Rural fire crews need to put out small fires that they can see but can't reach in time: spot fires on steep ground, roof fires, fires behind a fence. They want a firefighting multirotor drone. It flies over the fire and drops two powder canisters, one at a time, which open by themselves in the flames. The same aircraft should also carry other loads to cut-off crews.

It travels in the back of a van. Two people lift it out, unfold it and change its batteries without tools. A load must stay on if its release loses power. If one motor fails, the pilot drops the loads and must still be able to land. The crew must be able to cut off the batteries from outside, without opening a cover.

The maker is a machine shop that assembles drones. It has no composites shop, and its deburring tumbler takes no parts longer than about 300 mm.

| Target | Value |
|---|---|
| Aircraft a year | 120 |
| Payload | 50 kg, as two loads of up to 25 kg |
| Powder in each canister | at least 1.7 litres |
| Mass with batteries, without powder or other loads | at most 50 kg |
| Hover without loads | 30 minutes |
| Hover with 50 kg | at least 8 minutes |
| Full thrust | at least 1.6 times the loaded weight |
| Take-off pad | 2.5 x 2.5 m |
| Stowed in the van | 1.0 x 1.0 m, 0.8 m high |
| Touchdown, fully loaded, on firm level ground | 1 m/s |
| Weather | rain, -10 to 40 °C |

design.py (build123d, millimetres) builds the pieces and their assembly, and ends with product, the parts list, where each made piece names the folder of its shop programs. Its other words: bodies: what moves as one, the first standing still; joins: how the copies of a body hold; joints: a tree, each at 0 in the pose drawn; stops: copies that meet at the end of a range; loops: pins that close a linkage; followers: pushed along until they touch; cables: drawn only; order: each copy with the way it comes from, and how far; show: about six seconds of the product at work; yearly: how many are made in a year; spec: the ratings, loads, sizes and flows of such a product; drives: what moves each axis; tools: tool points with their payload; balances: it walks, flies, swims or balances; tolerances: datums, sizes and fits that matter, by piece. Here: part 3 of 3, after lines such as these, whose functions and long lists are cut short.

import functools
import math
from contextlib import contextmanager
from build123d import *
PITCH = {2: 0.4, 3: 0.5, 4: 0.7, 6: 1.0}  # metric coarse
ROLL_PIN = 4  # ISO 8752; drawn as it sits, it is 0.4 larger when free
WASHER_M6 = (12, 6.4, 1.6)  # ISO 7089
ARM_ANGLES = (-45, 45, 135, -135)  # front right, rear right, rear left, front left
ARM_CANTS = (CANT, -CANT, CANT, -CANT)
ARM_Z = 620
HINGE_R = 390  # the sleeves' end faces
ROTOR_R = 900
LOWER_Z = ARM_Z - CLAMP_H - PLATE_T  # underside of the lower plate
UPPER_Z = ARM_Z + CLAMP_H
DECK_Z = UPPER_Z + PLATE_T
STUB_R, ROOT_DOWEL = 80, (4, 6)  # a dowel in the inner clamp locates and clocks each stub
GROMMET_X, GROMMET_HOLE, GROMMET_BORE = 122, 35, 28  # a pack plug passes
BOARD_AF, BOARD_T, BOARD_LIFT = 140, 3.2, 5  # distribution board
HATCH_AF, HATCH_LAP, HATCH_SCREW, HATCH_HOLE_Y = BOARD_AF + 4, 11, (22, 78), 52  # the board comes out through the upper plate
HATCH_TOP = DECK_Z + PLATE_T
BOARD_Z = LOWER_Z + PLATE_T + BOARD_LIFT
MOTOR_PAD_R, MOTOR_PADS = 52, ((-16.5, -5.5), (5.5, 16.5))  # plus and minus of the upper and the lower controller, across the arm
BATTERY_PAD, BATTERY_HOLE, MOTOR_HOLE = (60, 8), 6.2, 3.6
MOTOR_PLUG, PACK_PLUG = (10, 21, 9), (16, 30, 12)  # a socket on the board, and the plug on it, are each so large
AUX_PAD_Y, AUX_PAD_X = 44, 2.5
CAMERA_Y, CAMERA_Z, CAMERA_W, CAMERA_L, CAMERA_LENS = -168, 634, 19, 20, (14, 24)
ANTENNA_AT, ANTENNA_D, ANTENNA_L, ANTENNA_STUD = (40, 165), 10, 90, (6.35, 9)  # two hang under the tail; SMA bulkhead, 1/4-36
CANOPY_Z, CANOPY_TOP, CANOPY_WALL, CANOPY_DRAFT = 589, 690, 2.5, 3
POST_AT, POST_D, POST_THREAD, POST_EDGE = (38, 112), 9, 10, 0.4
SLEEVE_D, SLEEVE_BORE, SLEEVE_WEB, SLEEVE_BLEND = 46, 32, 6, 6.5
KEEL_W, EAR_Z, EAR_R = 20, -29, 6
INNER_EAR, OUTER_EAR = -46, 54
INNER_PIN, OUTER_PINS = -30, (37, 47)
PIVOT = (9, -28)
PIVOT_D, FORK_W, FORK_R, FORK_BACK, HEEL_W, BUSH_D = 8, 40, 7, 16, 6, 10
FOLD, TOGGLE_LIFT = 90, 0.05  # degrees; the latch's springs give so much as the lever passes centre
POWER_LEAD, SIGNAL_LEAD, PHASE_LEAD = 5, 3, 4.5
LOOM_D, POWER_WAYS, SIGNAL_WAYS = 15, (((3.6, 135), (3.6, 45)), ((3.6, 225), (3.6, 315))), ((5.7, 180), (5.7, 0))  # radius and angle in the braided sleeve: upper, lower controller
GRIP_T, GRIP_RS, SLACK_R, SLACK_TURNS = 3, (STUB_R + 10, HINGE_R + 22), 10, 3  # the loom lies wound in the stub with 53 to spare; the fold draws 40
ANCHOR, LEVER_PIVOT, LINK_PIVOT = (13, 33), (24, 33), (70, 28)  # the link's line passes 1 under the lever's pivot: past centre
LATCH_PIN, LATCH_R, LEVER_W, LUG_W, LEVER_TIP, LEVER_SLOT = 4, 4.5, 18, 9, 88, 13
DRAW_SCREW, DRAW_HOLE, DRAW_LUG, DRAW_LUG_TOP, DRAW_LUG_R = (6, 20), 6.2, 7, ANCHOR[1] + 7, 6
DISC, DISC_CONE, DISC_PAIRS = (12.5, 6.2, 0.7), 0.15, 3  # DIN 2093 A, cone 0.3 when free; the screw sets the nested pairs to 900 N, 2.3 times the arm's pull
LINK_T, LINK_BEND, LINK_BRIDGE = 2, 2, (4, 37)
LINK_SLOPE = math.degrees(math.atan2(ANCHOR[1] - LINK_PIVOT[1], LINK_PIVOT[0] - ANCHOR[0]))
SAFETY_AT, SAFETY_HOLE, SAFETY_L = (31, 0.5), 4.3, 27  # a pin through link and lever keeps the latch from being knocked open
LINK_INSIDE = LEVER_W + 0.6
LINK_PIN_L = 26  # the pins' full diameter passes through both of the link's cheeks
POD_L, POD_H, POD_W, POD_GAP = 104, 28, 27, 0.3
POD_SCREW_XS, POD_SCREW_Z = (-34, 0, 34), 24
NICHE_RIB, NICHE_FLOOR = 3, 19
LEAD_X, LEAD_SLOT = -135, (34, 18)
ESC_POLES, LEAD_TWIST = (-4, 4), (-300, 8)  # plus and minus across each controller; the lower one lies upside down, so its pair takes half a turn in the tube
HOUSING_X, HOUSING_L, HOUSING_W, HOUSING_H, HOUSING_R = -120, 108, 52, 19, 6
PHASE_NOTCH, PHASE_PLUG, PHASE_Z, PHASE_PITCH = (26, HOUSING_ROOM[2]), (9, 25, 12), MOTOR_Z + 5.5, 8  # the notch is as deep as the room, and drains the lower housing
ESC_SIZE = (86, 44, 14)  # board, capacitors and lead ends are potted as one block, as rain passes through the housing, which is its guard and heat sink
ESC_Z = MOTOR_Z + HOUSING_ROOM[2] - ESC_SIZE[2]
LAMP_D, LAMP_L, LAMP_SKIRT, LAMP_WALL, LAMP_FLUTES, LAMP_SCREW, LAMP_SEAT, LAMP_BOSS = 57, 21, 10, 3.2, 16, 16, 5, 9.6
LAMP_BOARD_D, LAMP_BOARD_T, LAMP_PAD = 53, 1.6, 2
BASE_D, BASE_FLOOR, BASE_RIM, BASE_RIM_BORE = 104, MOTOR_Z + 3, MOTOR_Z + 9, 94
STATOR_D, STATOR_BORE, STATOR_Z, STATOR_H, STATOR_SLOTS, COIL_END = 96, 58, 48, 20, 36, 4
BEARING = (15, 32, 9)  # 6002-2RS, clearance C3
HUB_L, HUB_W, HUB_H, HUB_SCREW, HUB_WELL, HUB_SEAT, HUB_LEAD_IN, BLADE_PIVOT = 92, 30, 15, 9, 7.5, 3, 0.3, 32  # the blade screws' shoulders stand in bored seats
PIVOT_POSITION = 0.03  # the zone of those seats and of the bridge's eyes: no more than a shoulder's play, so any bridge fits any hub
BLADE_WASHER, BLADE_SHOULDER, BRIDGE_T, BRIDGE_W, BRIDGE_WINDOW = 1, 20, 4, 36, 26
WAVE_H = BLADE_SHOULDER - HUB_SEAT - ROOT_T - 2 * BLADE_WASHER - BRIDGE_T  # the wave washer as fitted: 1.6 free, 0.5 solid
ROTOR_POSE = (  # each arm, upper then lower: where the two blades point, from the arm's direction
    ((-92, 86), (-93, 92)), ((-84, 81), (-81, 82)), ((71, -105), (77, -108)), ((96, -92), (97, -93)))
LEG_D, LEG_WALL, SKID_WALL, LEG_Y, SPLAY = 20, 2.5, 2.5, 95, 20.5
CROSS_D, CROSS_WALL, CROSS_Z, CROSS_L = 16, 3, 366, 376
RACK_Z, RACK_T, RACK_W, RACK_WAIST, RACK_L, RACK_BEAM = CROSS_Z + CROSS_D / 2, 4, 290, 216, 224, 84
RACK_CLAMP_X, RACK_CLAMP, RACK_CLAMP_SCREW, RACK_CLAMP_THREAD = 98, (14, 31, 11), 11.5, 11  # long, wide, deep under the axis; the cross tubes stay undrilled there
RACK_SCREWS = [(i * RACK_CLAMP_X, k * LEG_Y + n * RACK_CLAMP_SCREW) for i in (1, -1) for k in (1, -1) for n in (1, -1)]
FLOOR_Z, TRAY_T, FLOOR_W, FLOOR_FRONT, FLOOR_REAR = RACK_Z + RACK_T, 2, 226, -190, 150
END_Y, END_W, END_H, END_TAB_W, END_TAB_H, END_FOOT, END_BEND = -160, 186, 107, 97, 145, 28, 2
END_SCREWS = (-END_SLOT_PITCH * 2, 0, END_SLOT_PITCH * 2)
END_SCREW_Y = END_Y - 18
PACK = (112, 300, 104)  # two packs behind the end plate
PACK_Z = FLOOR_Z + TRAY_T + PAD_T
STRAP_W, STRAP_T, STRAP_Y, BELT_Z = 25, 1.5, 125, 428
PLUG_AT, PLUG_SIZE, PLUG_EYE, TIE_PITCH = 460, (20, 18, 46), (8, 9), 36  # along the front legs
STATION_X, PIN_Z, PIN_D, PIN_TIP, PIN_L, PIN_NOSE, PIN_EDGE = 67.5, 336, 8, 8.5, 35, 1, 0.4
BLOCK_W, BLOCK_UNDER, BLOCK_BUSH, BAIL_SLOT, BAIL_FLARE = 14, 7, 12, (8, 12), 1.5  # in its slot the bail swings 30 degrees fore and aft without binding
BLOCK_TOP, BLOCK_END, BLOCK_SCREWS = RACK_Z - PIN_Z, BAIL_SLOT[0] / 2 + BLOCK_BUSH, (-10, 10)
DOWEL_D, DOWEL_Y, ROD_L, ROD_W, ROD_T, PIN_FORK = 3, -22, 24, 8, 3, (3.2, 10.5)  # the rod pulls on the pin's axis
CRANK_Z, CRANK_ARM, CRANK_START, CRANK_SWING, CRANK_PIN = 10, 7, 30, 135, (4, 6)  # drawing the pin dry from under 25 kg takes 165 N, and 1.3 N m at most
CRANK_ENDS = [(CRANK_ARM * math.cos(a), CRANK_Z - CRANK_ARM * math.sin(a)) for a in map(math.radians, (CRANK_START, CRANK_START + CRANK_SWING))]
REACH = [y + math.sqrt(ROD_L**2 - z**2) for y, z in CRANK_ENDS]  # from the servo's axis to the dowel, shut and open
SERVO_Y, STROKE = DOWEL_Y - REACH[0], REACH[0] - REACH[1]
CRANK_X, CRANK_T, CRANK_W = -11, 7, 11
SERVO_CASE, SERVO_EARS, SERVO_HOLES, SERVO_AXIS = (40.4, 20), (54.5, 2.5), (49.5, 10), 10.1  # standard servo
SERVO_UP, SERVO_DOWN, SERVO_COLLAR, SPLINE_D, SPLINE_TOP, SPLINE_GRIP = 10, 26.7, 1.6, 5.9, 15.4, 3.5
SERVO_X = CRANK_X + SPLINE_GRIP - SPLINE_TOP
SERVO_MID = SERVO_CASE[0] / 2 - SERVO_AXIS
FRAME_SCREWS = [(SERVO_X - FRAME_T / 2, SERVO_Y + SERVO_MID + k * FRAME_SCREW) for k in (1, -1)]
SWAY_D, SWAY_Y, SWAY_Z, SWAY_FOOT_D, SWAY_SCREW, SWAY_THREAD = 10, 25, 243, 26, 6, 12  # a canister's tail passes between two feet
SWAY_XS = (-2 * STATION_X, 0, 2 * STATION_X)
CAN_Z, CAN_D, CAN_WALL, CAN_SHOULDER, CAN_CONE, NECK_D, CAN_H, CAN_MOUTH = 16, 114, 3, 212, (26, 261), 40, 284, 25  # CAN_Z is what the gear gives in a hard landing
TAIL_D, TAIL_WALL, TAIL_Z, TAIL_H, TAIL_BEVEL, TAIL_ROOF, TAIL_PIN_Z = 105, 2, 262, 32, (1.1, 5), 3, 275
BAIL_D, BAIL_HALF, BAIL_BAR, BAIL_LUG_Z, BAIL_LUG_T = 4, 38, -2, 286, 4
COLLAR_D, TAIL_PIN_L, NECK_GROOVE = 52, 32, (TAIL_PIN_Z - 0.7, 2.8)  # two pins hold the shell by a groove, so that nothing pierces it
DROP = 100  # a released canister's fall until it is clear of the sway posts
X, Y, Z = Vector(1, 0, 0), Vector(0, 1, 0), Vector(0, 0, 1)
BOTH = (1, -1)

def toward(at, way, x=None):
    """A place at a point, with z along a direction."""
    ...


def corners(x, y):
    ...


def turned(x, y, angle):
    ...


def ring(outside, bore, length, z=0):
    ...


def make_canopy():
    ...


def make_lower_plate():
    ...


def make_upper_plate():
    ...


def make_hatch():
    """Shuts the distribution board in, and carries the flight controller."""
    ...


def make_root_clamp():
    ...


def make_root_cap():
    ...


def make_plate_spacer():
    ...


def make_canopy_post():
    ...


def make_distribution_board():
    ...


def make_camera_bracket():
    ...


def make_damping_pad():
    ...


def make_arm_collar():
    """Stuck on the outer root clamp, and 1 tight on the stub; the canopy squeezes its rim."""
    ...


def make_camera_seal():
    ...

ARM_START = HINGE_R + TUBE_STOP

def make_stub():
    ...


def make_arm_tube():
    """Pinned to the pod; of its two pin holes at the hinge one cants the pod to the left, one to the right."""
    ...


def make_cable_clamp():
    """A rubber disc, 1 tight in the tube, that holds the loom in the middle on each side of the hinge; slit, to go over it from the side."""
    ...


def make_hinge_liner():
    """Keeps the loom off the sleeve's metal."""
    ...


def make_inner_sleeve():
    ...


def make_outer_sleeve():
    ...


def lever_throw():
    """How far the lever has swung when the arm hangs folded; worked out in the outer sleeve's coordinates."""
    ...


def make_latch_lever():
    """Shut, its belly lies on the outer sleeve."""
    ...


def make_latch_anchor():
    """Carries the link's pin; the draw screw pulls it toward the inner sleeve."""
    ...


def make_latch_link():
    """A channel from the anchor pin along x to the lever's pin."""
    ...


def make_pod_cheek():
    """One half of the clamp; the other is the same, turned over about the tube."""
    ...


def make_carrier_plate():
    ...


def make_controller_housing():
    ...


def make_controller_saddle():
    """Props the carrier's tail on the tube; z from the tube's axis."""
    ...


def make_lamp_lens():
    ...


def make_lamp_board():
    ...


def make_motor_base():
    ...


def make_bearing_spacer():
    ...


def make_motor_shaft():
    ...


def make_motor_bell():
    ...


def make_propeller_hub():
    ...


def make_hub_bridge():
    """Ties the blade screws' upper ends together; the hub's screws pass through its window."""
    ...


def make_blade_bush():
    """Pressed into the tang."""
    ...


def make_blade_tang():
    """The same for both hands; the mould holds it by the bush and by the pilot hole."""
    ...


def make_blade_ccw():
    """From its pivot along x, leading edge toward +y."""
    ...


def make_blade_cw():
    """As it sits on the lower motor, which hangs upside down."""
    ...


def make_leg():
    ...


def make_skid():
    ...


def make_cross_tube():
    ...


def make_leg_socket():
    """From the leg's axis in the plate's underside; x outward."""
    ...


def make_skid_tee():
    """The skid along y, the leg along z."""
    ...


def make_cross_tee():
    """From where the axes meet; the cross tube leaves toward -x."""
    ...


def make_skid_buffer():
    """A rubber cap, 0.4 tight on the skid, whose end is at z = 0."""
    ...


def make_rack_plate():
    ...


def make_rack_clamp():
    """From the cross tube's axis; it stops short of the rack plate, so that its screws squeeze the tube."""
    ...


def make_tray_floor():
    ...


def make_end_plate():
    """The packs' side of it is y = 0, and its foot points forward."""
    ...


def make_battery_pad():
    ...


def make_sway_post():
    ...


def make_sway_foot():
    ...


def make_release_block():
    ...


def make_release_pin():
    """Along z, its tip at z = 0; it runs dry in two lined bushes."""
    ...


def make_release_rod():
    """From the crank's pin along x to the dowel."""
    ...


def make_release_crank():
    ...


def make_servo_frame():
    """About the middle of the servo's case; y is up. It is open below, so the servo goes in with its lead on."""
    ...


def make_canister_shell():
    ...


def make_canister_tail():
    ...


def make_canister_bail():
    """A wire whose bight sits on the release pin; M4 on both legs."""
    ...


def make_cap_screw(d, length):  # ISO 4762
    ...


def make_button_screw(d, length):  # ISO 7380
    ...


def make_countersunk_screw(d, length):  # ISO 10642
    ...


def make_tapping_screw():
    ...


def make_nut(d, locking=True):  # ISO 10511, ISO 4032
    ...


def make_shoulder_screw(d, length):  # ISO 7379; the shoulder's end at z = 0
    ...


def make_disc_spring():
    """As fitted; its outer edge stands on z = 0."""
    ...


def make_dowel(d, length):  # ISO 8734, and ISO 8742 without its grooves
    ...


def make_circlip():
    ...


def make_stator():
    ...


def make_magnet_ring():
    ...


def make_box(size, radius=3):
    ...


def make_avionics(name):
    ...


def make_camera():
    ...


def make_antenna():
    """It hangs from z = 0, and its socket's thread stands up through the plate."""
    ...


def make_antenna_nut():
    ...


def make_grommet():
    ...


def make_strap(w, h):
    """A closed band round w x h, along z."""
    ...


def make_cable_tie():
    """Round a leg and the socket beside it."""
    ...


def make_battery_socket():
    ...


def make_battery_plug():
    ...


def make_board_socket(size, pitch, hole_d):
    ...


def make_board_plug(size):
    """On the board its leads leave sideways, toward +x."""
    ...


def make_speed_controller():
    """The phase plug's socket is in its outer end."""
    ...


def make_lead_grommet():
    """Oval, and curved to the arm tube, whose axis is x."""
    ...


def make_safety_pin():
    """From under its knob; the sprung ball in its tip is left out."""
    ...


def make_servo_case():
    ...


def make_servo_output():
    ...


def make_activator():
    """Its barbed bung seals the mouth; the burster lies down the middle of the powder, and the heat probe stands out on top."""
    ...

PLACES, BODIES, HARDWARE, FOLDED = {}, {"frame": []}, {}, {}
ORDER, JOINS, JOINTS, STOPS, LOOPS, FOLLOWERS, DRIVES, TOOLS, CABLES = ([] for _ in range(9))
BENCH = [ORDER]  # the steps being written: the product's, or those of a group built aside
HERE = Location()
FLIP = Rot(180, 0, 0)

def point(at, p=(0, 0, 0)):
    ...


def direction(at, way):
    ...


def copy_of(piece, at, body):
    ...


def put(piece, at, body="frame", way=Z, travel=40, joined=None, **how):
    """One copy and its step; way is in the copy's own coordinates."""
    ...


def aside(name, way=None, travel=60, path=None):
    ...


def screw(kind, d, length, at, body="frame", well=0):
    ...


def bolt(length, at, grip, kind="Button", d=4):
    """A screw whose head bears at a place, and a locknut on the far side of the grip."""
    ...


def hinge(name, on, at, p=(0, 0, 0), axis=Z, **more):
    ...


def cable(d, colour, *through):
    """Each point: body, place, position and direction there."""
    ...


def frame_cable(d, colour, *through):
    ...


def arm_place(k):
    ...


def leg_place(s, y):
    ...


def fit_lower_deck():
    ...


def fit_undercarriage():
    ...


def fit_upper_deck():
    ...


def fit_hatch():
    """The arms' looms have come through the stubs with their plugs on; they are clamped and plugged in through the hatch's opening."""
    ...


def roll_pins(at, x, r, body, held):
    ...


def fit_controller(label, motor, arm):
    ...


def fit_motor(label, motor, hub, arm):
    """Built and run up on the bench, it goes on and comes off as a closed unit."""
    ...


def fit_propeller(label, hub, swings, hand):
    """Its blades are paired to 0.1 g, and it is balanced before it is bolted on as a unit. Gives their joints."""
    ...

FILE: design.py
def fit_pod(n, pod, arm, tube_name):
    """Gives the joint values that lay its blades along the arm."""
    cheeks, folded = [put("Pod cheek", side, arm, Y, joined={tube_name: "clamp"}) for side in (pod, pod * FLIP)], {}
    for side, cheek in zip((pod, pod * FLIP), cheeks):
        for x in POD_SCREW_XS:
            screw("Cap", 4, 30, side * toward((x, NICHE_FLOOR, POD_SCREW_Z), Y), arm)
        put("Roll pin", side * toward((0, SLEEVE_D / 2, 0), Y), arm, travel=8, joined={cheek: "press", tube_name: "press"})
    for level, motor, sense, hand, pose in zip(("upper", "lower"), (pod, pod * FLIP), BOTH, ("CCW", "CW"), ROTOR_POSE[n - 1]):
        label, blades = f"{n} {level}", [sense * angle for angle in pose]
        turn = 90 * round(blades[0] / 90)  # so the holes in the bell stand over the motor's screws
        swings = [(angle - turn - start + 180) % 360 - 180 for angle, start in zip(blades, (0, 180))]
        fit_controller(label, motor, arm)
        fit_motor(label, motor, motor * Rot(0, 0, turn), arm)
        for joint, angle in zip(fit_propeller(label, motor * Rot(0, 0, turn), swings, hand), blades):
            folded[joint] = (360 - angle) % 360 - 180
    lamp = pod * toward((POD_L / 2, 0, 0), X, Y)
    put("Lamp board", lamp, arm)
    put("Lamp lens", lamp, arm)
    for x, y in corners(LAMP_SCREW, LAMP_SCREW):
        screw("Button", 3, 12, lamp * Pos(x, y, LAMP_SEAT), arm)
    return folded


def fit_anchor(joint):
    """The draw screw pulls the anchor back through a stack of disc springs, which holds the hinge's faces shut; it is set anew as the latch wears."""
    lug, pair = joint * toward((-DRAW_LUG, 0, ANCHOR[1]), -X), 2 * DISC[2] + DISC_CONE
    anchor = put("Latch anchor", joint)
    put("Washer M6", lug, travel=10)
    for n in range(DISC_PAIRS):
        for k in range(2):
            z = WASHER_M6[2] + n * pair + k * DISC[2]
            put("Disc spring", lug * (Pos(0, 0, z + DISC[2] + DISC_CONE) * FLIP if n % 2 else Pos(0, 0, z)), way=-Z if n % 2 else Z, travel=10)
    screw("Button", *DRAW_SCREW, lug * Pos(0, 0, WASHER_M6[2] + DISC_PAIRS * pair))
    return anchor


def fit_arm(k):
    n, cant = k + 1, ARM_CANTS[k]
    arm, lever, link, safety, stub = f"arm {n}", f"latch {n}", f"link {n}", f"safety {n}", f"Stub-{n}"
    joint = arm_place(k) * Pos(HINGE_R, 0, 0)
    pod = arm_place(k) * Pos(ROTOR_R, 0, 0) * Rot(cant, 0, 0)
    across = lambda p, y: joint * toward((p[0], y, p[1]), Y)
    with aside(f"sleeve {n}", direction(joint, X)):
        inner = put("Inner sleeve", joint, joined={stub: "clamp"})
        put("Hinge liner", joint * toward((0, 0, 0), -X), travel=60, joined={inner: "press"})
    screw("Cap", 4, 20, joint * toward((INNER_EAR, -KEEL_W / 2, EAR_Z), -Y))
    roll_pins(joint, INNER_PIN, SLEEVE_D / 2, "frame", [inner, stub])
    with aside(f"knuckle {n}", direction(joint, X)):
        outer = put("Outer sleeve", joint, arm)
        put("Hinge liner", joint * toward((0, 0, 0), X), arm, travel=65, joined={outer: "press"})
        put("Pivot bush", across(PIVOT, 0), arm, travel=15, joined={outer: "press"})
        put("Pivot bush", across(PIVOT, -KEEL_W / 2), arm, -Z, 15, joined={outer: "press"})
        handle = put("Latch lever", joint, lever)
        put("Lever pin", across(LEVER_PIVOT, -LEVER_W / 2), arm, travel=20, joined={outer: "press"})
    put("Pivot screw", across(PIVOT, -FORK_W / 2), travel=55)
    put("Washer M6", across(PIVOT, -FORK_W / 2) * FLIP, travel=14)  # keeps the nut off the screw's undercut
    put("Locknut M6", across(PIVOT, -FORK_W / 2 - WASHER_M6[2]) * FLIP, travel=14)
    channel = joint * Pos(ANCHOR[0], 0, ANCHOR[1]) * Rot(0, LINK_SLOPE, 0)
    anchor = fit_anchor(joint)
    put("Latch link", channel, link)
    put("Link pin", across(ANCHOR, -LINK_PIN_L / 2), travel=LINK_PIN_L + 3, joined={anchor: "press"})
    put("Link pin", across(LINK_PIVOT, -LINK_PIN_L / 2), lever, travel=LINK_PIN_L + 3, joined={handle: "press"})
    knob = channel * toward((SAFETY_AT[0], LINK_INSIDE / 2 + LINK_T, SAFETY_AT[1]), Y)
    put("Safety pin", knob, safety, travel=SAFETY_L + 2)
    with aside(f"tube {n}", direction(joint, X), 65):  # the whole outer arm, with its loom and plugs
        tube_name = put("Arm tube", pod * toward((ARM_START - ROTOR_R, 0, 0), X, Z), arm, joined={outer: "clamp"})
        folded = fit_pod(n, pod, arm, tube_name)
        put("Cable clamp", arm_place(k) * toward((GRIP_RS[1], 0, 0), X, Z), arm, -Z, joined={tube_name: "press"})
    screw("Cap", 4, 20, joint * toward((OUTER_EAR, -KEEL_W / 2, EAR_Z), -Y), arm)
    roll_pins(joint, OUTER_PINS[cant < 0], SLEEVE_D / 2, arm, [outer, tube_name])
    folded[safety] = SAFETY_L + 2
    hinge(arm, "frame", joint, (PIVOT[0], 0, PIVOT[1]), Y, range=[-TOGGLE_LIFT, FOLD], after=folded, holds_by=[handle, outer])
    hinge(lever, arm, joint, (LEVER_PIVOT[0], 0, LEVER_PIVOT[1]), -Y, range=[0, lever_throw()], after=folded)
    hinge(link, lever, joint, (LINK_PIVOT[0], 0, LINK_PIVOT[1]), Y)
    JOINTS.append({"name": safety, "type": "slide", "on": link, "moves": safety, "at": point(knob), "axis": direction(knob, Z), "range": [0, folded[safety]], "comes_out": True})
    LOOPS.append({"between": [link, "frame"], "at": point(joint, (ANCHOR[0], 0, ANCHOR[1])), "axis": direction(joint, Y)})
    STOPS.extend({"joint": arm, "at": end, "between": [outer, inner]} for end in (-TOGGLE_LIFT, FOLD))
    STOPS.append({"joint": lever, "at": 0, "between": [handle, outer]})
    wire_arm(k, pod, arm)
    FOLDED.update(folded)


def rod_place(s):
    y, z = CRANK_ENDS[0]
    return toward((s * STATION_X - ROD_T / 2, SERVO_Y + y, PIN_Z + z), X, (0, REACH[0] - y, -z))


def fit_bolt(n, s):
    at, pin = Pos(s * STATION_X, 0, PIN_Z), f"release pin {n}"
    with aside(f"bolt {n}", -Z):
        block = put("Release block", at)
        for k in BOTH:
            put("Pin bush", at * toward((0, k * BAIL_SLOT[0] / 2, 0), Y * k), travel=15, joined={block: "press"})
        with aside(f"pin {n}", -Y, 30):
            bar = put("Release pin", at * toward((0, PIN_TIP, 0), Y, X), pin)
            put("Release rod", rod_place(s), f"release rod {n}", -X, 15)
            put("Drive dowel", at * toward((-PIN_D / 2, DOWEL_Y, 0), X), pin, travel=10, joined={bar: "glue"})  # retaining compound
    for y in BLOCK_SCREWS:
        screw("Button", 4, 12, Pos(s * STATION_X, y, FLOOR_Z))
    TOOLS.append({"on": block, "at": point(at), "payload_kg": 25})  # the hook's rating; these canisters weigh 3 kg filled


def fit_servo(n, s):
    at = Pos(s * STATION_X, 0, PIN_Z)
    crank, rod, pin = f"release {n}", f"release rod {n}", f"release pin {n}"
    servo = at * toward((SERVO_X, SERVO_Y, CRANK_Z), X, Y)
    arm = at * toward((CRANK_X, SERVO_Y, CRANK_Z), X, (0, *turned(1, 0, -CRANK_START)))
    with aside(f"servo {n}", path=[[-8, 0, 0], [0, 0, -20], [0, -130, 0]]):
        put("Servo frame", servo * Pos(SERVO_MID, 0, 0))
        case, output = copy_of("Servo case", servo, "frame"), copy_of("Servo output", arm * Pos(0, 0, SPLINE_GRIP - SPLINE_TOP), crank)
        BENCH[-1].append({"put": [case, output], "from": [0, 0, -1], "travel": 30})
        for x, y in corners(SERVO_HOLES[0] / 2, SERVO_HOLES[1] / 2):
            screw("Button", 3, 8, servo * Pos(SERVO_MID + x, y, SERVO_EARS[1]))
        put("Release crank", arm, crank, travel=10)
        screw("Button", 3, 8, arm * Pos(0, 0, CRANK_T), crank)
    for x, y in FRAME_SCREWS:
        screw("Button", 4, 12, Pos(s * STATION_X + x, y, FLOOR_Z))
    put("Crank pin", arm * Pos(CRANK_ARM, 0, CRANK_T), crank, travel=15)
    hinge(crank, "frame", servo, axis=-Z, range=[0, CRANK_SWING])
    hinge(rod, crank, rod_place(s), (0, 0, ROD_T / 2))
    JOINTS.append({"name": pin, "type": "slide", "on": "frame", "moves": pin, "at": point(at), "axis": [0, -1, 0]})
    LOOPS.append({"between": [rod, pin], "at": point(at, (0, DOWEL_Y, 0)), "axis": [1, 0, 0]})
    DRIVES.append({"joint": crank, "by": [case, output], "rated": 1.3, "peak": 4, "speed": 400})


def fit_rack():
    with aside("rack", path=[[0, 0, 58], [0, 320, 0]]):
        put("Rack plate", Pos(0, 0, RACK_Z))
        for n, s in enumerate(BOTH, 1):
            fit_bolt(n, s)
    with aside("tray", path=[[0, 0, 6], [0, 360, 0]]):
        floor = put("Tray floor", Pos(0, 0, FLOOR_Z))
        for k in BOTH:
            put("Battery pad", Pos(0, k * STRAP_Y, FLOOR_Z + TRAY_T), joined={floor: "glue"})
    for x, y in corners(RACK_CLAMP_X, LEG_Y):
        put("Rack clamp", Pos(x, y, CROSS_Z), way=-Z, travel=25, joined={f"Cross tube-{1 if y > 0 else 2}": "clamp"})
    for x, y in RACK_SCREWS:
        screw("Button", 4, 16, Pos(x, y, FLOOR_Z + TRAY_T))
    for x in SWAY_XS:
        with aside(f"post {x:.0f}", -Z):
            put("Sway post", Pos(x, SWAY_Y, SWAY_Z))
            put("Sway foot", Pos(x, SWAY_Y, SWAY_Z - TRAY_T), way=-Z)
            screw("Button", SWAY_SCREW, 12, Pos(x, SWAY_Y, SWAY_Z - TRAY_T) * FLIP)
        screw("Button", SWAY_SCREW, 12, Pos(x, SWAY_Y, FLOOR_Z))

def fit_batteries():
    put("End plate", Pos(0, END_Y, FLOOR_Z + TRAY_T), way=-Y)
    for x in END_SCREWS:
        bolt(10, Pos(x, END_SCREW_Y, FLOOR_Z) * FLIP, 2 * TRAY_T)
    packs = [put("Battery pack", Pos(s * (FLOOR_W - PACK[0]) / 2, END_Y + PACK[1] / 2, PACK_Z), way=Y, travel=330) for s in BOTH]
    put("Battery belt", Pos(0, END_Y + (PACK[1] - TRAY_T) / 2, BELT_Z), joined={name: "tie" for name in packs}, in_place="tied")
    for k in BOTH:
        put("Battery strap", toward((0, k * STRAP_Y, (FLOOR_Z + PACK_Z + PACK[2]) / 2), Y, X), joined={"Tray floor-1": "tie"}, in_place="tied")
    for s, leg in ((-1, "Leg-2"), (1, "Leg-4")):
        at = leg_place(s, -LEG_Y) * Pos(0, 0, PLUG_AT)
        plug = at * Pos(-LEG_D / 2 - PLUG_SIZE[0] / 2, 0, 0) * Rot(0, 0, 0 if s > 0 else 180)
        socket = put("Battery socket", plug, way=-Y)
        for k in BOTH:
            put("Cable tie", at * Pos(0, 0, k * TIE_PITCH / 2), joined={leg: "tie", socket: "tie"}, in_place="tied")
        put("Battery plug", plug * Pos(0, LEG_D / 2, 0), way=Y, travel=15, joined={socket: "press"})  # sprung contacts
        wire_battery(s, plug)


def fit_canister(n, s):
    body, at, hook = f"canister {n}", Pos(s * STATION_X, 0, CAN_Z), Pos(s * STATION_X, 0, PIN_Z)
    with aside(body, -Z, 150):
        shell = put("Canister shell", at, body)
        put("Activator", at, body, joined={shell: "press"})  # the powder under it is left out
        with aside(f"tail {n}", Z, 90):
            tail = put("Canister tail", at, body)
            with aside(f"bail {n}", Z):
                put("Canister bail", hook, body)
                for k in BOTH:
                    put("Nut M4", at * Pos(k * BAIL_HALF, 0, BAIL_LUG_Z + BAIL_LUG_T), body, -Z, 20)
            for k in BOTH:
                put("Locknut M4", at * Pos(k * BAIL_HALF, 0, BAIL_LUG_Z) * FLIP, body, travel=10)
        for k in BOTH:
            put("Tail pin", at * toward((-k * TAIL_PIN_L / 2, k * NECK_D / 2, TAIL_PIN_Z), X * -k), body, travel=70, joined={tail: "press"})
    BENCH[-1][-1]["aside"] = {name: [0, -STROKE, 0] for name in (f"Release pin-{n}", f"Release rod-{n}", f"Drive dowel-{n}")}
    JOINTS.append({"name": body, "type": "slide", "on": "frame", "moves": body, "at": point(hook), "axis": [0, 0, -1], "range": [0, DROP], "comes_out": True})
    FOLLOWERS.append({"joint": body, "between": [f"Canister bail-{n}", f"Release pin-{n}"], "toward": 1})


def fit_canopy():
    put("Canopy", HERE, travel=120)
    for x, y in corners(*POST_AT):
        screw("Button", 4, 10, Pos(x, y, CANOPY_TOP))


# ================================================================ wiring
def wire_arm(k, pod, arm):
    root, board = arm_place(k), BOARD_Z + BOARD_T - ARM_Z

    def loom(radius=0, angle=0):
        """From the clamp in the stub, round its turns of slack and through the hinge, to the clamp in the arm."""
        start, end, quarters = GRIP_RS[0] + GRIP_T, HINGE_R - 18, 4 * SLACK_TURNS
        rise, (y, z) = (end - start) / quarters, turned(radius, 0, angle)
        coil = [(Vector(start + n * rise, y, z) + Vector(0, *turned(SLACK_R, 0, 90 * n)), (rise, *turned(0, SLACK_R * math.pi / 2, 90 * n))) for n in range(1, quarters)]
        fixed = [((GRIP_RS[0], y, z), X), ((start, y, z), X), *coil, ((end, y, z), X)]
        return [("frame", root, p, heading) for p, heading in fixed] + [(arm, root, (GRIP_RS[1] + x, y, z), X) for x in (0, GRIP_T + 30)]

    cable(LOOM_D, "black", *loom())  # the braided sleeve round all six leads
    sx, sy = (math.copysign(1, v) for v in turned(1, 0, ARM_ANGLES[k]))
    for motor, sense, pads, ways, signal in zip((pod, pod * FLIP), BOTH, MOTOR_PADS, POWER_WAYS, SIGNAL_WAYS):
        for colour, pad, way, side in zip(("red", "black"), pads, ways, ESC_POLES):
            twist = [(arm, motor, (LEAD_TWIST[0], 0, LEAD_TWIST[1] + side), X)] if sense < 0 else []
            cable(POWER_LEAD, colour, ("frame", root, (MOTOR_PAD_R + MOTOR_PLUG[0] / 2, pad, board + 1.5 * MOTOR_PLUG[2]), X), *loom(*way), *twist,
                  (arm, motor, (LEAD_X - 24, side, 4), X), (arm, motor, (LEAD_X, side, ESC_Z), Z))
        x = sx * (3.5 + 1.8 * sense)
        cable(SIGNAL_LEAD, "white", ("frame", HERE, (x, sy * 24, HATCH_TOP + 12), Y * sy), ("frame", HERE, (x, sy * (HATCH_HOLE_Y - 6), DECK_Z + 1), -Z),
              ("frame", root, (STUB_R - 12, turned(signal[0], 0, signal[1])[0], 9), (1, 0, -0.4)), *loom(*signal),
              (arm, motor, (LEAD_X - 28, 0, 8), X), (arm, motor, (LEAD_X - 7, 0, ESC_Z), Z))
        for y in (-PHASE_PITCH, 0, PHASE_PITCH):
            cable(PHASE_LEAD, "black", (arm, motor, (HOUSING_X + ESC_SIZE[0] / 2 + PHASE_PLUG[2], y, PHASE_Z), X), (arm, motor, (-BASE_D / 2, y, PHASE_Z), X),
                  (arm, motor, (-38, y, STATOR_Z - COIL_END), (1, 0, 1.4)))
    for colour, y in (("red", LAMP_PAD), ("black", -LAMP_PAD)):
        cable(1.5, colour, (arm, pod, (LEAD_X + 7, y, ESC_Z), -Z), (arm, pod, (LEAD_X + 28, y, 5), X), (arm, pod, (POD_L / 2, y, 0), X))


def wire_battery(s, plug):
    """Both sides are wired alike: plus lies at each plug's keyed corner."""
    for colour, k in (("red", 1), ("black", -1)):
        cable(8, colour, ("frame", HERE, (s * FLOOR_W / 2, -20 - 6 * k, 458 + 6 * k), X * s), ("frame", plug, (0, LEG_D / 2 + 18, 6 * k), -Y))
        cable(8, colour, ("frame", plug, (0, 4.5 * k, PLUG_SIZE[2] / 2), Z), ("frame", HERE, (s * (GROMMET_X + 4.5 * k), 0, LOWER_Z + 1), Z),
              ("frame", HERE, (s * (BATTERY_PAD[0] + PACK_PLUG[0] / 2), s * k * BATTERY_PAD[1], BOARD_Z + BOARD_T + 1.5 * PACK_PLUG[2]), X * -s))
    cable(3, "white", ("frame", HERE, (s * FLOOR_W / 2, -34, 446), X * s), ("frame", plug, (s * 6, LEG_D / 2 + 18, 0), -Y))  # the pack's CAN lead, and on to the hub
    cable(3, "white", ("frame", plug, (s * 7, 0, PLUG_SIZE[2] / 2), Z), *[("frame", HERE, p, way) for p, way in (
        ((s * (GROMMET_X + 6), 9, LOWER_Z - 6), Z), ((s * (GROMMET_X + 6), 9, BOARD_Z + 8), Z), ((s * 100, 22, UPPER_Z - 8), X * -s),
        ((s * 32, 38, UPPER_Z - 18), (-s, 0.6, 0)), ((s * 9, HATCH_HOLE_Y + 4, DECK_Z + 1), Z), ((s * 17, 85.5, DECK_Z + 12), Y))])


def wire_deck():
    z = DECK_Z + 8
    for k in BOTH:  # the board's fused outlets, to the converter and the power module
        for colour, x in (("red", AUX_PAD_X), ("black", -AUX_PAD_X)):
            frame_cable(2.5, colour, ((x, k * AUX_PAD_Y, BOARD_Z + BOARD_T), Z), ((x, k * HATCH_HOLE_Y, DECK_Z + 1), Z),
                        ((34, k * (44 - x), z + 8), (1, -0.5 * k, 0)), ((85, k * (26 - x), z), X))
    frame_cable(3, "white", ((85, -12, z), -X), ((36.5, -12, z + 5), -X))  # power module to flight controller
    frame_cable(3, "white", ((-84, 0, z), X), ((-36.5, 0, z + 5), X))  # radio
    frame_cable(3, "black", ((0, -136, z + 3), Y), ((-24, -64, z + 3), (-0.3, 1, 0)), ((-30, -24, z + 5), Y))  # satellite receivers
    frame_cable(3, "black", ((0, 136, z), -Y), ((0, 130.5, z), -Y))
    frame_cable(3, "white", ((-24, 85.5, z + 3), -Y), ((-24, 24, z + 5), -Y))  # CAN hub
    for colour, k in (("red", 0), ("black", 4)):  # converter to hub
        frame_cable(2.5, colour, ((96 - k, 35, z), Y), ((52, 86 - k, z + 3), (-1, 0.6, 0)), ((30, 96 - k, z), -X))
    for colour, k in (("red", 0), ("black", 4)):  # hub to radio
        frame_cable(2, colour, ((-30, 96 - k, z), -X), ((-48, 90 - k, z + 3), (-1, -1, 0)), ((-92 + k, 34, z + 3), -Y))
    frame_cable(3, "black", ((0, CAMERA_Y + CAMERA_L / 2, CAMERA_Z), Y), ((-14, -80, CAMERA_Z), Y), ((-3, -HATCH_HOLE_Y - 6, DECK_Z + 1), Z),
                ((-36, -48, z + 9), (-1, 0.6, 0)), ((-84, -25, z), -X))  # camera to radio
    for s in BOTH:  # coaxial leads from the antennas to the radio
        x, y = s * ANTENNA_AT[0], ANTENNA_AT[1]
        frame_cable(2.5, "black", ((x, y, LOWER_Z + ANTENNA_STUD[1]), Z), ((x, y - 4, DECK_Z), Z), ((x - 20, 135 + 5 * s, z + 15), (-1, -0.6 * (s < 0), 0)),
                    ((-112 - 8 * s, 62, z + 9), -Y), ((-112 - 8 * s, 34, z + 7), -Y))
    for s in BOTH:  # servos
        x, end = s * STATION_X + SERVO_X - SERVO_DOWN + 4, SERVO_Y - SERVO_AXIS
        frame_cable(3, "black", ((s * 10, 85.5, z + 4), -Y), ((s * 4, HATCH_HOLE_Y + 6, DECK_Z + 1), -Z), ((s * 26, 34, UPPER_Z - 16), (s, -0.6, 0)), ((s * 100, 6, UPPER_Z - 5), (s, -0.3, 0)),
                    ((s * (GROMMET_X + 6), -9, BOARD_Z + 8), -Z), ((s * (GROMMET_X + 6), -9, LOWER_Z - 6), -Z), ((s * 135, -55, FLOOR_Z + 8), -Z),
                    (((x + s * 135) / 2, end - 18, PIN_Z + CRANK_Z), X * -s), ((x, end, PIN_Z + CRANK_Z), Y))


fit_lower_deck()
fit_undercarriage()
fit_upper_deck()
for index in range(4):
    fit_arm(index)
fit_hatch()
fit_rack()
for number, station in enumerate(BOTH, 1):
    fit_canister(number, station)
for number, station in ((2, -1), (1, 1)):  # left first, while a driver reaches its crank pin
    fit_servo(number, station)
fit_batteries()
fit_canopy()
wire_deck()


def copies(piece, shape):
    return [at * shape for at in PLACES[piece]]


if __name__ == "__main__":
    assembly = Compound(children=[
        *copies("Lower plate", make_lower_plate()),  # Lower plate
        *copies("Root clamp", make_root_clamp()),  # Root clamp
        *copies("Root dowel", make_dowel(*ROOT_DOWEL)),  # Root dowel
        *copies("Plate spacer", make_plate_spacer()),  # Plate spacer
        *copies("Button screw M4x12", make_button_screw(4, 12)),  # Button screw M4x12
        *copies("Grommet", make_grommet()),  # Grommet
        *copies("Insulating post", ring(7, 3.2, BOARD_LIFT)),  # Insulating post
        *copies("Distribution board", make_distribution_board()),  # Distribution board
        *copies("Pack socket", make_board_socket(PACK_PLUG, 2 * BATTERY_PAD[1], BATTERY_HOLE)),  # Pack socket
        *copies("Motor socket", make_board_socket(MOTOR_PLUG, MOTOR_PADS[1][1] - MOTOR_PADS[1][0], MOTOR_HOLE)),  # Motor socket
        *copies("Button screw M3x16", make_button_screw(3, 16)),  # Button screw M3x16
        *copies("Locknut M3", make_nut(3)),  # Locknut M3
        *copies("Pack plug", make_board_plug(PACK_PLUG)),  # Pack plug
        *copies("Motor plug", make_board_plug(MOTOR_PLUG)),  # Motor plug
        *copies("Camera bracket", make_camera_bracket()),  # Camera bracket
        *copies("Camera", make_camera()),  # Camera
        *copies("Camera seal", make_camera_seal()),  # Camera seal
        *copies("Cap screw M2x6", make_cap_screw(2, 6)),  # Cap screw M2x6
        *copies("Tapping screw", make_tapping_screw()),  # Tapping screw
        *copies("Antenna", make_antenna()),  # Antenna
        *copies("Antenna nut", make_antenna_nut()),  # Antenna nut
        *copies("Skid", make_skid()),  # Skid
        *copies("Skid tee", make_skid_tee()),  # Skid tee
        *copies("Button screw M4x35", make_button_screw(4, 35)),  # Button screw M4x35
        *copies("Locknut M4", make_nut(4)),  # Locknut M4
        *copies("Leg", make_leg()),  # Leg
        *copies("Cross tee", make_cross_tee()),  # Cross tee
        *copies("Leg socket", make_leg_socket()),  # Leg socket
        *copies("Button screw M4x30", make_button_screw(4, 30)),  # Button screw M4x30
        *copies("Skid buffer", make_skid_buffer()),  # Skid buffer
        *copies("Cross tube", make_cross_tube()),  # Cross tube
        *copies("Button screw M4x16", make_button_screw(4, 16)),  # Button screw M4x16
        *copies("Button screw M4x14", make_button_screw(4, 14)),  # Button screw M4x14
        *copies("Stub", make_stub()),  # Stub
        *copies("Cable clamp", make_cable_clamp()),  # Cable clamp
        *copies("Root cap", make_root_cap()),  # Root cap
        *copies("Arm collar", make_arm_collar()),  # Arm collar
        *copies("Upper plate", make_upper_plate()),  # Upper plate
        *copies("Canopy post", make_canopy_post()),  # Canopy post
        *copies("Button screw M4x10", make_button_screw(4, 10)),  # Button screw M4x10
        *copies("Cap screw M4x40", make_cap_screw(4, 40)),  # Cap screw M4x40
        *copies("Hatch", make_hatch()),  # Hatch
        *copies("Button screw M3x6", make_button_screw(3, 6)),  # Button screw M3x6
        *copies("Damping pad", make_damping_pad()),  # Damping pad
        *copies("Flight controller", make_avionics("Flight controller")),  # Flight controller
        *copies("CAN hub", make_avionics("CAN hub")),  # CAN hub
        *copies("Radio", make_avionics("Radio")),  # Radio
        *copies("Power module", make_avionics("Power module")),  # Power module
        *copies("Converter", make_avionics("Converter")),  # Converter
        *copies("Satellite receiver", make_avionics("Satellite receiver")),  # Satellite receiver
        *copies("Inner sleeve", make_inner_sleeve()),  # Inner sleeve
        *copies("Hinge liner", make_hinge_liner()),  # Hinge liner
        *copies("Cap screw M4x20", make_cap_screw(4, 20)),  # Cap screw M4x20
        *copies("Roll pin", ring(ROLL_PIN, 2.4, 5, -5)),  # Roll pin
        *copies("Outer sleeve", make_outer_sleeve()),  # Outer sleeve
        *copies("Pivot bush", ring(BUSH_D, PIVOT_D + 0.02, KEEL_W / 2)),  # Pivot bush
        *copies("Latch lever", make_latch_lever()),  # Latch lever
        *copies("Lever pin", make_dowel(LATCH_PIN, LEVER_W)),  # Lever pin
        *copies("Pivot screw", make_shoulder_screw(PIVOT_D, FORK_W)),  # Pivot screw
        *copies("Washer M6", ring(*WASHER_M6)),  # Washer M6
        *copies("Locknut M6", make_nut(6)),  # Locknut M6
        *copies("Latch anchor", make_latch_anchor()),  # Latch anchor
        *copies("Disc spring", make_disc_spring()),  # Disc spring
        *copies("Button screw M6x20", make_button_screw(*DRAW_SCREW)),  # Button screw M6x20
        *copies("Latch link", make_latch_link()),  # Latch link
        *copies("Link pin", make_dowel(LATCH_PIN, LINK_PIN_L)),  # Link pin
        *copies("Safety pin", make_safety_pin()),  # Safety pin
        *copies("Arm tube", make_arm_tube()),  # Arm tube
        *copies("Pod cheek", make_pod_cheek()),  # Pod cheek
        *copies("Cap screw M4x30", make_cap_screw(4, 30)),  # Cap screw M4x30
        *copies("Lead grommet", make_lead_grommet()),  # Lead grommet
        *copies("Controller housing", make_controller_housing()),  # Controller housing
        *copies("Speed controller", make_speed_controller()),  # Speed controller
        *copies("Carrier plate", make_carrier_plate()),  # Carrier plate
        *copies("Controller saddle", make_controller_saddle()),  # Controller saddle
        *copies("Button screw M3x12", make_button_screw(3, 12)),  # Button screw M3x12
        *copies("Phase plug", make_board_plug(PHASE_PLUG)),  # Phase plug
        *copies("Motor base", make_motor_base()),  # Motor base
        *copies("Stator", make_stator()),  # Stator
        *copies("Bearing outer ring", ring(BEARING[1], 21, BEARING[2])),  # Bearing outer ring
        *copies("Bearing inner ring", ring(20.9, BEARING[0], BEARING[2])),  # Bearing inner ring
        *copies("Bearing spacer", make_bearing_spacer()),  # Bearing spacer
        *copies("Motor shaft", make_motor_shaft()),  # Motor shaft
        *copies("Circlip", make_circlip()),  # Circlip
        *copies("Motor bell", make_motor_bell()),  # Motor bell
        *copies("Magnet ring", make_magnet_ring()),  # Magnet ring
        *copies("Countersunk screw M3x8", make_countersunk_screw(3, 8)),  # Countersunk screw M3x8
        *copies("Propeller hub", make_propeller_hub()),  # Propeller hub
        *copies("Cap screw M4x16", make_cap_screw(4, 16)),  # Cap screw M4x16
        *copies("Blade washer", ring(24, PIVOT_D + 0.2, BLADE_WASHER)),  # Blade washer
        *copies("Blade CCW", make_blade_ccw()),  # Blade CCW
        *copies("Blade tang", make_blade_tang()),  # Blade tang
        *copies("Blade bush", make_blade_bush()),  # Blade bush
        *copies("Hub bridge", make_hub_bridge()),  # Hub bridge
        *copies("Wave washer", ring(16, 8.4, WAVE_H)),  # Wave washer
        *copies("Blade screw", make_shoulder_screw(PIVOT_D, BLADE_SHOULDER)),  # Blade screw
        *copies("Blade CW", make_blade_cw()),  # Blade CW
        *copies("Lamp board", make_lamp_board()),  # Lamp board
        *copies("Lamp lens", make_lamp_lens()),  # Lamp lens
        *copies("Rack plate", make_rack_plate()),  # Rack plate
        *copies("Release block", make_release_block()),  # Release block
        *copies("Pin bush", ring(BUSH_D, PIN_D + 0.02, BLOCK_BUSH)),  # Pin bush
        *copies("Release pin", make_release_pin()),  # Release pin
        *copies("Release rod", make_release_rod()),  # Release rod
        *copies("Drive dowel", make_dowel(DOWEL_D, PIN_D)),  # Drive dowel
        *copies("Tray floor", make_tray_floor()),  # Tray floor
        *copies("Battery pad", make_battery_pad()),  # Battery pad
        *copies("Rack clamp", make_rack_clamp()),  # Rack clamp
        *copies("Sway post", make_sway_post()),  # Sway post
        *copies("Sway foot", make_sway_foot()),  # Sway foot
        *copies("Button screw M6x12", make_button_screw(6, 12)),  # Button screw M6x12
        *copies("Canister shell", make_canister_shell()),  # Canister shell
        *copies("Activator", make_activator()),  # Activator
        *copies("Canister tail", make_canister_tail()),  # Canister tail
        *copies("Canister bail", make_canister_bail()),  # Canister bail
        *copies("Nut M4", make_nut(4, False)),  # Nut M4
        *copies("Tail pin", ring(ROLL_PIN, 2.4, TAIL_PIN_L, -TAIL_PIN_L)),  # Tail pin
        *copies("Servo frame", make_servo_frame()),  # Servo frame
        *copies("Servo case", make_servo_case()),  # Servo case
        *copies("Servo output", make_servo_output()),  # Servo output
        *copies("Button screw M3x8", make_button_screw(3, 8)),  # Button screw M3x8
        *copies("Release crank", make_release_crank()),  # Release crank
        *copies("Crank pin", make_shoulder_screw(*CRANK_PIN)),  # Crank pin
        *copies("End plate", make_end_plate()),  # End plate
        *copies("Battery pack", make_box(PACK, 4)),  # Battery pack
        *copies("Battery belt", make_strap(FLOOR_W, PACK[1] + TRAY_T)),  # Battery belt
        *copies("Battery strap", make_strap(FLOOR_W, PACK_Z + PACK[2] - FLOOR_Z)),  # Battery strap
        *copies("Battery socket", make_battery_socket()),  # Battery socket
        *copies("Cable tie", make_cable_tie()),  # Cable tie
        *copies("Battery plug", make_battery_plug()),  # Battery plug
        *copies("Canopy", make_canopy()),  # Canopy
    ])

BLACK, TUBE_BLACK, RED = "#262930 anodised", "#343945 anodised", "#e0262b plastic"
AL6061, AL7075, AL5052 = "aluminium 6061-T6", "aluminium 7075-T6", "aluminium 5052-H32"
MADE = {
    (AL7075, BLACK): ["Lower plate", "Upper plate", "Hatch", "Inner sleeve", "Outer sleeve", "Latch lever", "Latch anchor", "Carrier plate", "Propeller hub", "Hub bridge"],
    (AL7075, TUBE_BLACK): ["Stub", "Arm tube", "Leg", "Skid", "Cross tube"],
    (AL6061, BLACK): ["Root clamp", "Root cap", "Plate spacer", "Canopy post", "Leg socket", "Rack clamp", "Motor base"],
    (AL6061, TUBE_BLACK): ["Pod cheek", "Controller housing", "Motor bell"],
    (AL6061, "aluminium"): ["Bearing spacer", "Rack plate", "Release block", "Servo frame"],
    (AL7075, "aluminium"): ["Blade tang", "Release crank", "Release rod", "Sway post"],
    (AL5052, BLACK): ["Tray floor", "End plate"],
    (AL5052, "aluminium"): ["Sway foot"],
    ("steel C45", "blackened steel"): ["Motor shaft"],
    ("stainless steel 420", "stainless steel"): ["Release pin"],
    ("stainless steel 304", "#4a4e57 paint"): ["Latch link"],
    ("bolt steel 23MnB4", "#4a4e57 paint"): ["Canister bail"],
    ("brass C360", "brass"): ["Blade bush"],
    ("PA6-GF30", "#2b2b30 plastic"): ["Blade CCW", "Blade CW"],
    ("acetal (POM)", "black plastic"): ["Hinge liner"],
    ("PA12", "#1c1d20 plastic"): ["Skid tee", "Cross tee", "Controller saddle", "Camera bracket", "Canister tail"],
    ("PC", "clear"): ["Lamp lens"],
    ("ASA", RED): ["Canopy"],
    ("HDPE", RED): ["Canister shell"],
    ("rubber EPDM", "black rubber"): ["Skid buffer", "Cable clamp"],
    ("foam", "black rubber"): ["Damping pad", "Battery pad", "Arm collar", "Camera seal"],
    ("FR4", "#1d5a2e plastic"): ["Distribution board"],
    ("FR4", "white plastic"): ["Lamp board"],
}


def bought(name, material, finish, grams, **more):
    return {"bought": name, "material": material, "finish": finish, "grams": grams, **more}


def thread(d, start, end, male=False, pitch=None):
    return {"male": male, "d": d, "pitch": pitch or PITCH[d], "from": list(start), "to": list(end)}


def pivot_bores(z):
    """The two bores that take the blade screws' shoulders."""
    return [{"at": [k * BLADE_PIVOT, 0, z], "d": PIVOT_D, "size": "H7", "position": PIVOT_POSITION} for k in BOTH]


SERVO = "digital servo 40 x 20 in an aluminium case, 7.4 V, 4 N m"
MOTOR = "frameless outrunner motor 96 x 20, 36 slots, 42 magnets, 100 rpm/V, 52 V 5000 W"
CONNECTOR = "anti-spark battery connector 200 A, 400 A peak, keyed, with data pins"
SHOULDER_THREAD = [thread(6, (0, 0, -2.6), (0, 0, -11), True)]
BOUGHT = {
    "Stator": bought(MOTOR, "electrical steel and copper", "copper", 620),
    "Magnet ring": bought(MOTOR, "steel and NdFeB", "nickel", 205),
    "Bearing outer ring": {"bought": "BEARING 6002"},
    "Bearing inner ring": {"bought": "BEARING 6002"},
    "Circlip": bought("shaft circlip DIN 471 15 x 1, groove 14.3 x 1.1", "spring steel", "blackened steel", 0.7, flexible=True),
    "Speed controller": bought("potted brushless speed controller 14S, 150 A, IP67, with current limit, sealed phase socket and 12 V lamp outlet", "FR4", "black plastic", 110),
    "Phase plug": bought("keyed, sealed three-pole plug, 100 A, IP67", "PA6 and brass", "black plastic", 9),
    "Blade washer": bought("nylon washer 8.2 x 24 x 1", "PA6", "white plastic", 0.5),
    "Wave washer": bought("wave spring washer 8.4 x 16 x 0.5, 1.6 high when free", "spring steel", "blackened steel", 0.6),
    "Blade screw": bought("shoulder screw 8 x 20, M6, ISO 7379, 12.9, with locking patch", "alloy steel 12.9", "blackened steel", 15, threads=SHOULDER_THREAD),
    "Pivot screw": bought("shoulder screw 8 x 40, M6, ISO 7379, 12.9", "alloy steel 12.9", "blackened steel", 23, threads=SHOULDER_THREAD),
    "Pivot bush": bought("wrapped composite bush 8 x 10 x 10", "mild steel strip with sintered bronze and PTFE lining", "bronze", 2.1),
    "Pin bush": bought("wrapped composite bush 8 x 10 x 12", "mild steel strip with sintered bronze and PTFE lining", "bronze", 2.5),
    "Crank pin": bought("shoulder screw 4 x 6, M3, 12.9, with locking patch", "alloy steel 12.9", "blackened steel", 1.7, threads=[thread(3, (0, 0, -1.5), (0, 0, -7), True)]),
    "Disc spring": bought("disc spring DIN 2093 A, 12.5 x 6.2 x 0.7, 660 N, 1 high when free, zinc flake coated", "spring steel", "blackened steel", 0.5),
    "Root dowel": {"bought": "ISO2338 4x6"},
    "Lever pin": bought("centre-grooved pin ISO 8742 4 x 18, zinc plated", "steel", "zinc steel", 1.7),
    "Link pin": bought("centre-grooved pin ISO 8742 4 x 26, zinc plated", "steel", "zinc steel", 2.5),
    "Safety pin": bought("detent pin with knob and sprung ball, 4 mm, for a grip of 23", "stainless steel", "stainless steel", 4),
    "Drive dowel": bought("hardened dowel pin ISO 8734 3 x 8", "hardened stainless steel", "stainless steel", 0.4),
    "Roll pin": bought("slotted spring pin ISO 8752 4 x 5", "stainless spring steel", "stainless steel", 0.3),
    "Tail pin": bought("slotted spring pin ISO 8752 4 x 32", "stainless spring steel", "stainless steel", 2),
    "Locknut M3": {"bought": "ISO10511 M3"},
    "Locknut M4": {"bought": "ISO10511 M4", "finish": "blackened steel"},
    "Locknut M6": {"bought": "ISO7040 M6", "finish": "blackened steel"},
    "Nut M4": {"bought": "ISO4032 M4", "finish": "blackened steel"},
    "Washer M6": {"bought": "ISO7089 M6", "finish": "blackened steel"},
    "Tapping screw": {"bought": "TAPPING 2.9x9.5"},
    "Insulating post": bought("nylon spacer 3.2 x 7 x 5", "PA6", "white plastic", 0.2),
    "Grommet": bought("rubber grommet for a 35 mm hole, 35 x 28, 3 mm panel", "rubber", "black rubber", 4),
    "Lead grommet": bought("oval rubber grommet for a 34 x 18 slot, 2 mm panel", "rubber", "black rubber", 1.5),
    "Motor socket": bought("keyed two-pole board socket, 45 A, 90 A peak", "PA6 and brass", "#e2bb45 plastic", 6),
    "Motor plug": bought("keyed two-pole angled plug, 45 A, 90 A peak", "PA6 and brass", "#e2bb45 plastic", 8),
    "Pack socket": bought("keyed two-pole board socket, 200 A, 400 A peak", "PA6 and brass", "#e2bb45 plastic", 20),
    "Pack plug": bought("keyed two-pole angled plug, 200 A, 400 A peak", "PA6 and brass", "#e2bb45 plastic", 24),
    "Flight controller": bought("flight controller with twin inertial sensors and barometer, 5 V 4 W", "aluminium", "#3a3d44 paint", 90),
    "CAN hub": bought("CAN and servo hub, 12 ports, 7.4 V 10 A", "ABS", "black plastic", 45),
    "Radio": bought("radio and video link, 7.4 V 10 W, fan cooled", "aluminium", "black paint", 110),
    "Antenna": bought("dipole antenna 2.4 GHz with SMA bulkhead socket", "brass in TPE", "black plastic", 12, threads=[thread(ANTENNA_STUD[0], (0, 0, 0), (0, 0, ANTENNA_STUD[1]), True, 0.7)]),
    "Antenna nut": bought("SMA panel nut 1/4-36", "brass", "brass", 0.4, threads=[thread(ANTENNA_STUD[0], (0, 0, 0), (0, 0, 2), pitch=0.7)]),
    "Power module": bought("power module 6S to 14S, 5 V 5 A, with voltage sensing", "aluminium", "black paint", 40),
    "Converter": bought("step-down converter 6S to 14S, 7.4 V 10 A", "aluminium", "black paint", 45),
    "Satellite receiver": bought("RTK satellite receiver for moving-baseline heading, with a stand-by compass, 5 V 1 W", "ABS", "black plastic", 40),
    "Camera": bought("pilot's camera 19 mm, 7.4 V 1 W", "ABS", "black plastic", 12,
                     threads=[thread(2, (k * CAMERA_W / 2, 0, 0), (k * (CAMERA_W / 2 - 4.5), 0, 0)) for k in BOTH]),
    "Servo case": bought(SERVO, "aluminium", "#1f2f9a paint", 63.8),
    "Servo output": bought(SERVO, "brass", "brass", 1.2, threads=[thread(3, (0, 0, SPLINE_TOP), (0, 0, SPLINE_TOP - 6))]),
    "Battery pack": bought("lithium battery pack 14S 51.8 V 30 Ah 15C, with fuse, thermistor and a protection board that reports current and charge over CAN", "lithium pouch cells", "white plastic", 7200),
    "Battery belt": bought("hook-and-loop battery strap 25 x 1200", "fabric", "#22252c plastic", 35, flexible=True),
    "Battery strap": bought("hook-and-loop battery strap 25 x 800", "fabric", "#22252c plastic", 24, flexible=True),
    "Battery socket": bought(CONNECTOR + ", socket", "PA6 and brass", "#e2bb45 plastic", 30),
    "Battery plug": bought(CONNECTOR + ", plug", "PA6 and brass", "#e2bb45 plastic", 28),
    "Cable tie": bought("cable tie 3.6 x 150, nylon", "PA6", "black plastic", 0.7, flexible=True),
    "Activator": bought("heat-triggered activator with central burster for extinguishing canisters, in a barbed rubber bung for a 25 mm mouth", "rubber", "white plastic", 110),
}
SPIN, LATCHES = ([joint["name"] for joint in JOINTS if joint["name"].startswith(kind)] for kind in ("rotor", "latch"))

product = {
    "name": "Coaxial X8 firefighting drone",
    "yearly": 120,
    "pieces": {**{name: {"folder": name.lower().replace(" ", "_"), "material": material, "finish": finish} for (material, finish), names in MADE.items() for name in names},
               **BOUGHT, **HARDWARE},
    "bodies": BODIES,
    "joins": JOINS,
    "joints": JOINTS,
    "stops": STOPS,
    "loops": LOOPS,
    "followers": FOLLOWERS,
    "drives": DRIVES,
    "tools": TOOLS,
    "tolerances": {
        "Propeller hub": {"general": "ISO 2768-mK", "datums": [[0, HUB_SCREW, 0], [0, 0, HUB_H / 2]], "features": pivot_bores(HUB_H - HUB_SEAT / 2)},
        "Hub bridge": {"general": "ISO 2768-mK", "datums": [[BLADE_PIVOT, PIVOT_D, 0], [BLADE_PIVOT, 0, BRIDGE_T / 2]], "features": pivot_bores(BRIDGE_T / 2)},
    },
    "balances": True,
    # A pod lifts 235 N at 2800 rpm and 5.1 N m a rotor, which holds 96 kg in the air, and 435 N at 3800 rpm and 9.4 N m.
    # Rails:
    #   51.8 V, 280 A loaded, 690 A peak: two packs, each fused inside, over the anti-spark plugs and 8 mm leads to the distribution board.
    #   51.8 V, 35 A, 86 A peak, eight times: a plug on the board to each 150 A controller on a 5 mm pair through stub, hinge and arm; a plug with three 4.5 mm phase leads on to its stator.
    #   12 V, 0.2 A, four times: the upper controller's outlet to the lamp board, on a 1.5 mm pair.
    #   5 V, 5 A: power module, from a fused outlet of the board, to flight controller and satellite receivers.
    #   7.4 V, 10 A: converter, from the other fused outlet, over the CAN hub to both servos (4 A stalled, 3 mm three-core), the radio and the camera.
    # Each controller takes its command from the flight controller on a 3 mm twisted pair and senses the rotor from the phases: no encoders, no brakes.
    # Each pack reports its current, charge and temperature on a 3 mm CAN lead, through its plug to the hub. The radio has two antennas on 2.5 mm coaxial leads.
    # Signal leads plug into the units' own sockets; their plugs are not drawn
    # Stop: the kill command over the radio cuts all eight controllers; on the ground the two plugs isolate everything.
    "cables": CABLES,
    "order": ORDER,
    "show": [
        {"move": FOLDED, "seconds": 0.6},
        {"move": {name: lever_throw() for name in LATCHES}, "seconds": 0.9},
        {"move": {name: 0 for name in LATCHES}, "seconds": 0.9},
        {"move": {name: 0 for name in FOLDED}, "seconds": 0.6},
        {"move": {name: 900 for name in SPIN}, "seconds": 1.5, "steady": True},
        {"move": {**{name: 1200 for name in SPIN}, "release 1": CRANK_SWING, "release 2": CRANK_SWING}, "seconds": 0.5, "steady": True},
        {"move": {name: 1800 for name in SPIN}, "seconds": 1, "steady": True},
    ],
    "spec": {
        "grams": 45000,
        "volts": 51.8, "watts": 4800, "run_hours": 0.5,  # hovering without stores
        "loads": [{"on": "Release pin-1", "newtons": 245, "way": [0, 0, -1]}, {"on": "Pod cheek-1", "newtons": 435, "way": [0, 0, 1]}],  # a store, and a pod's full thrust
        "work": [{"drive": "release 1", "by": "motor", "out": "release pin 1", "travel": 13.2, "newtons": 165, "rated": 1300}],  # drawing the pin dry from under 25 kg
    },
}
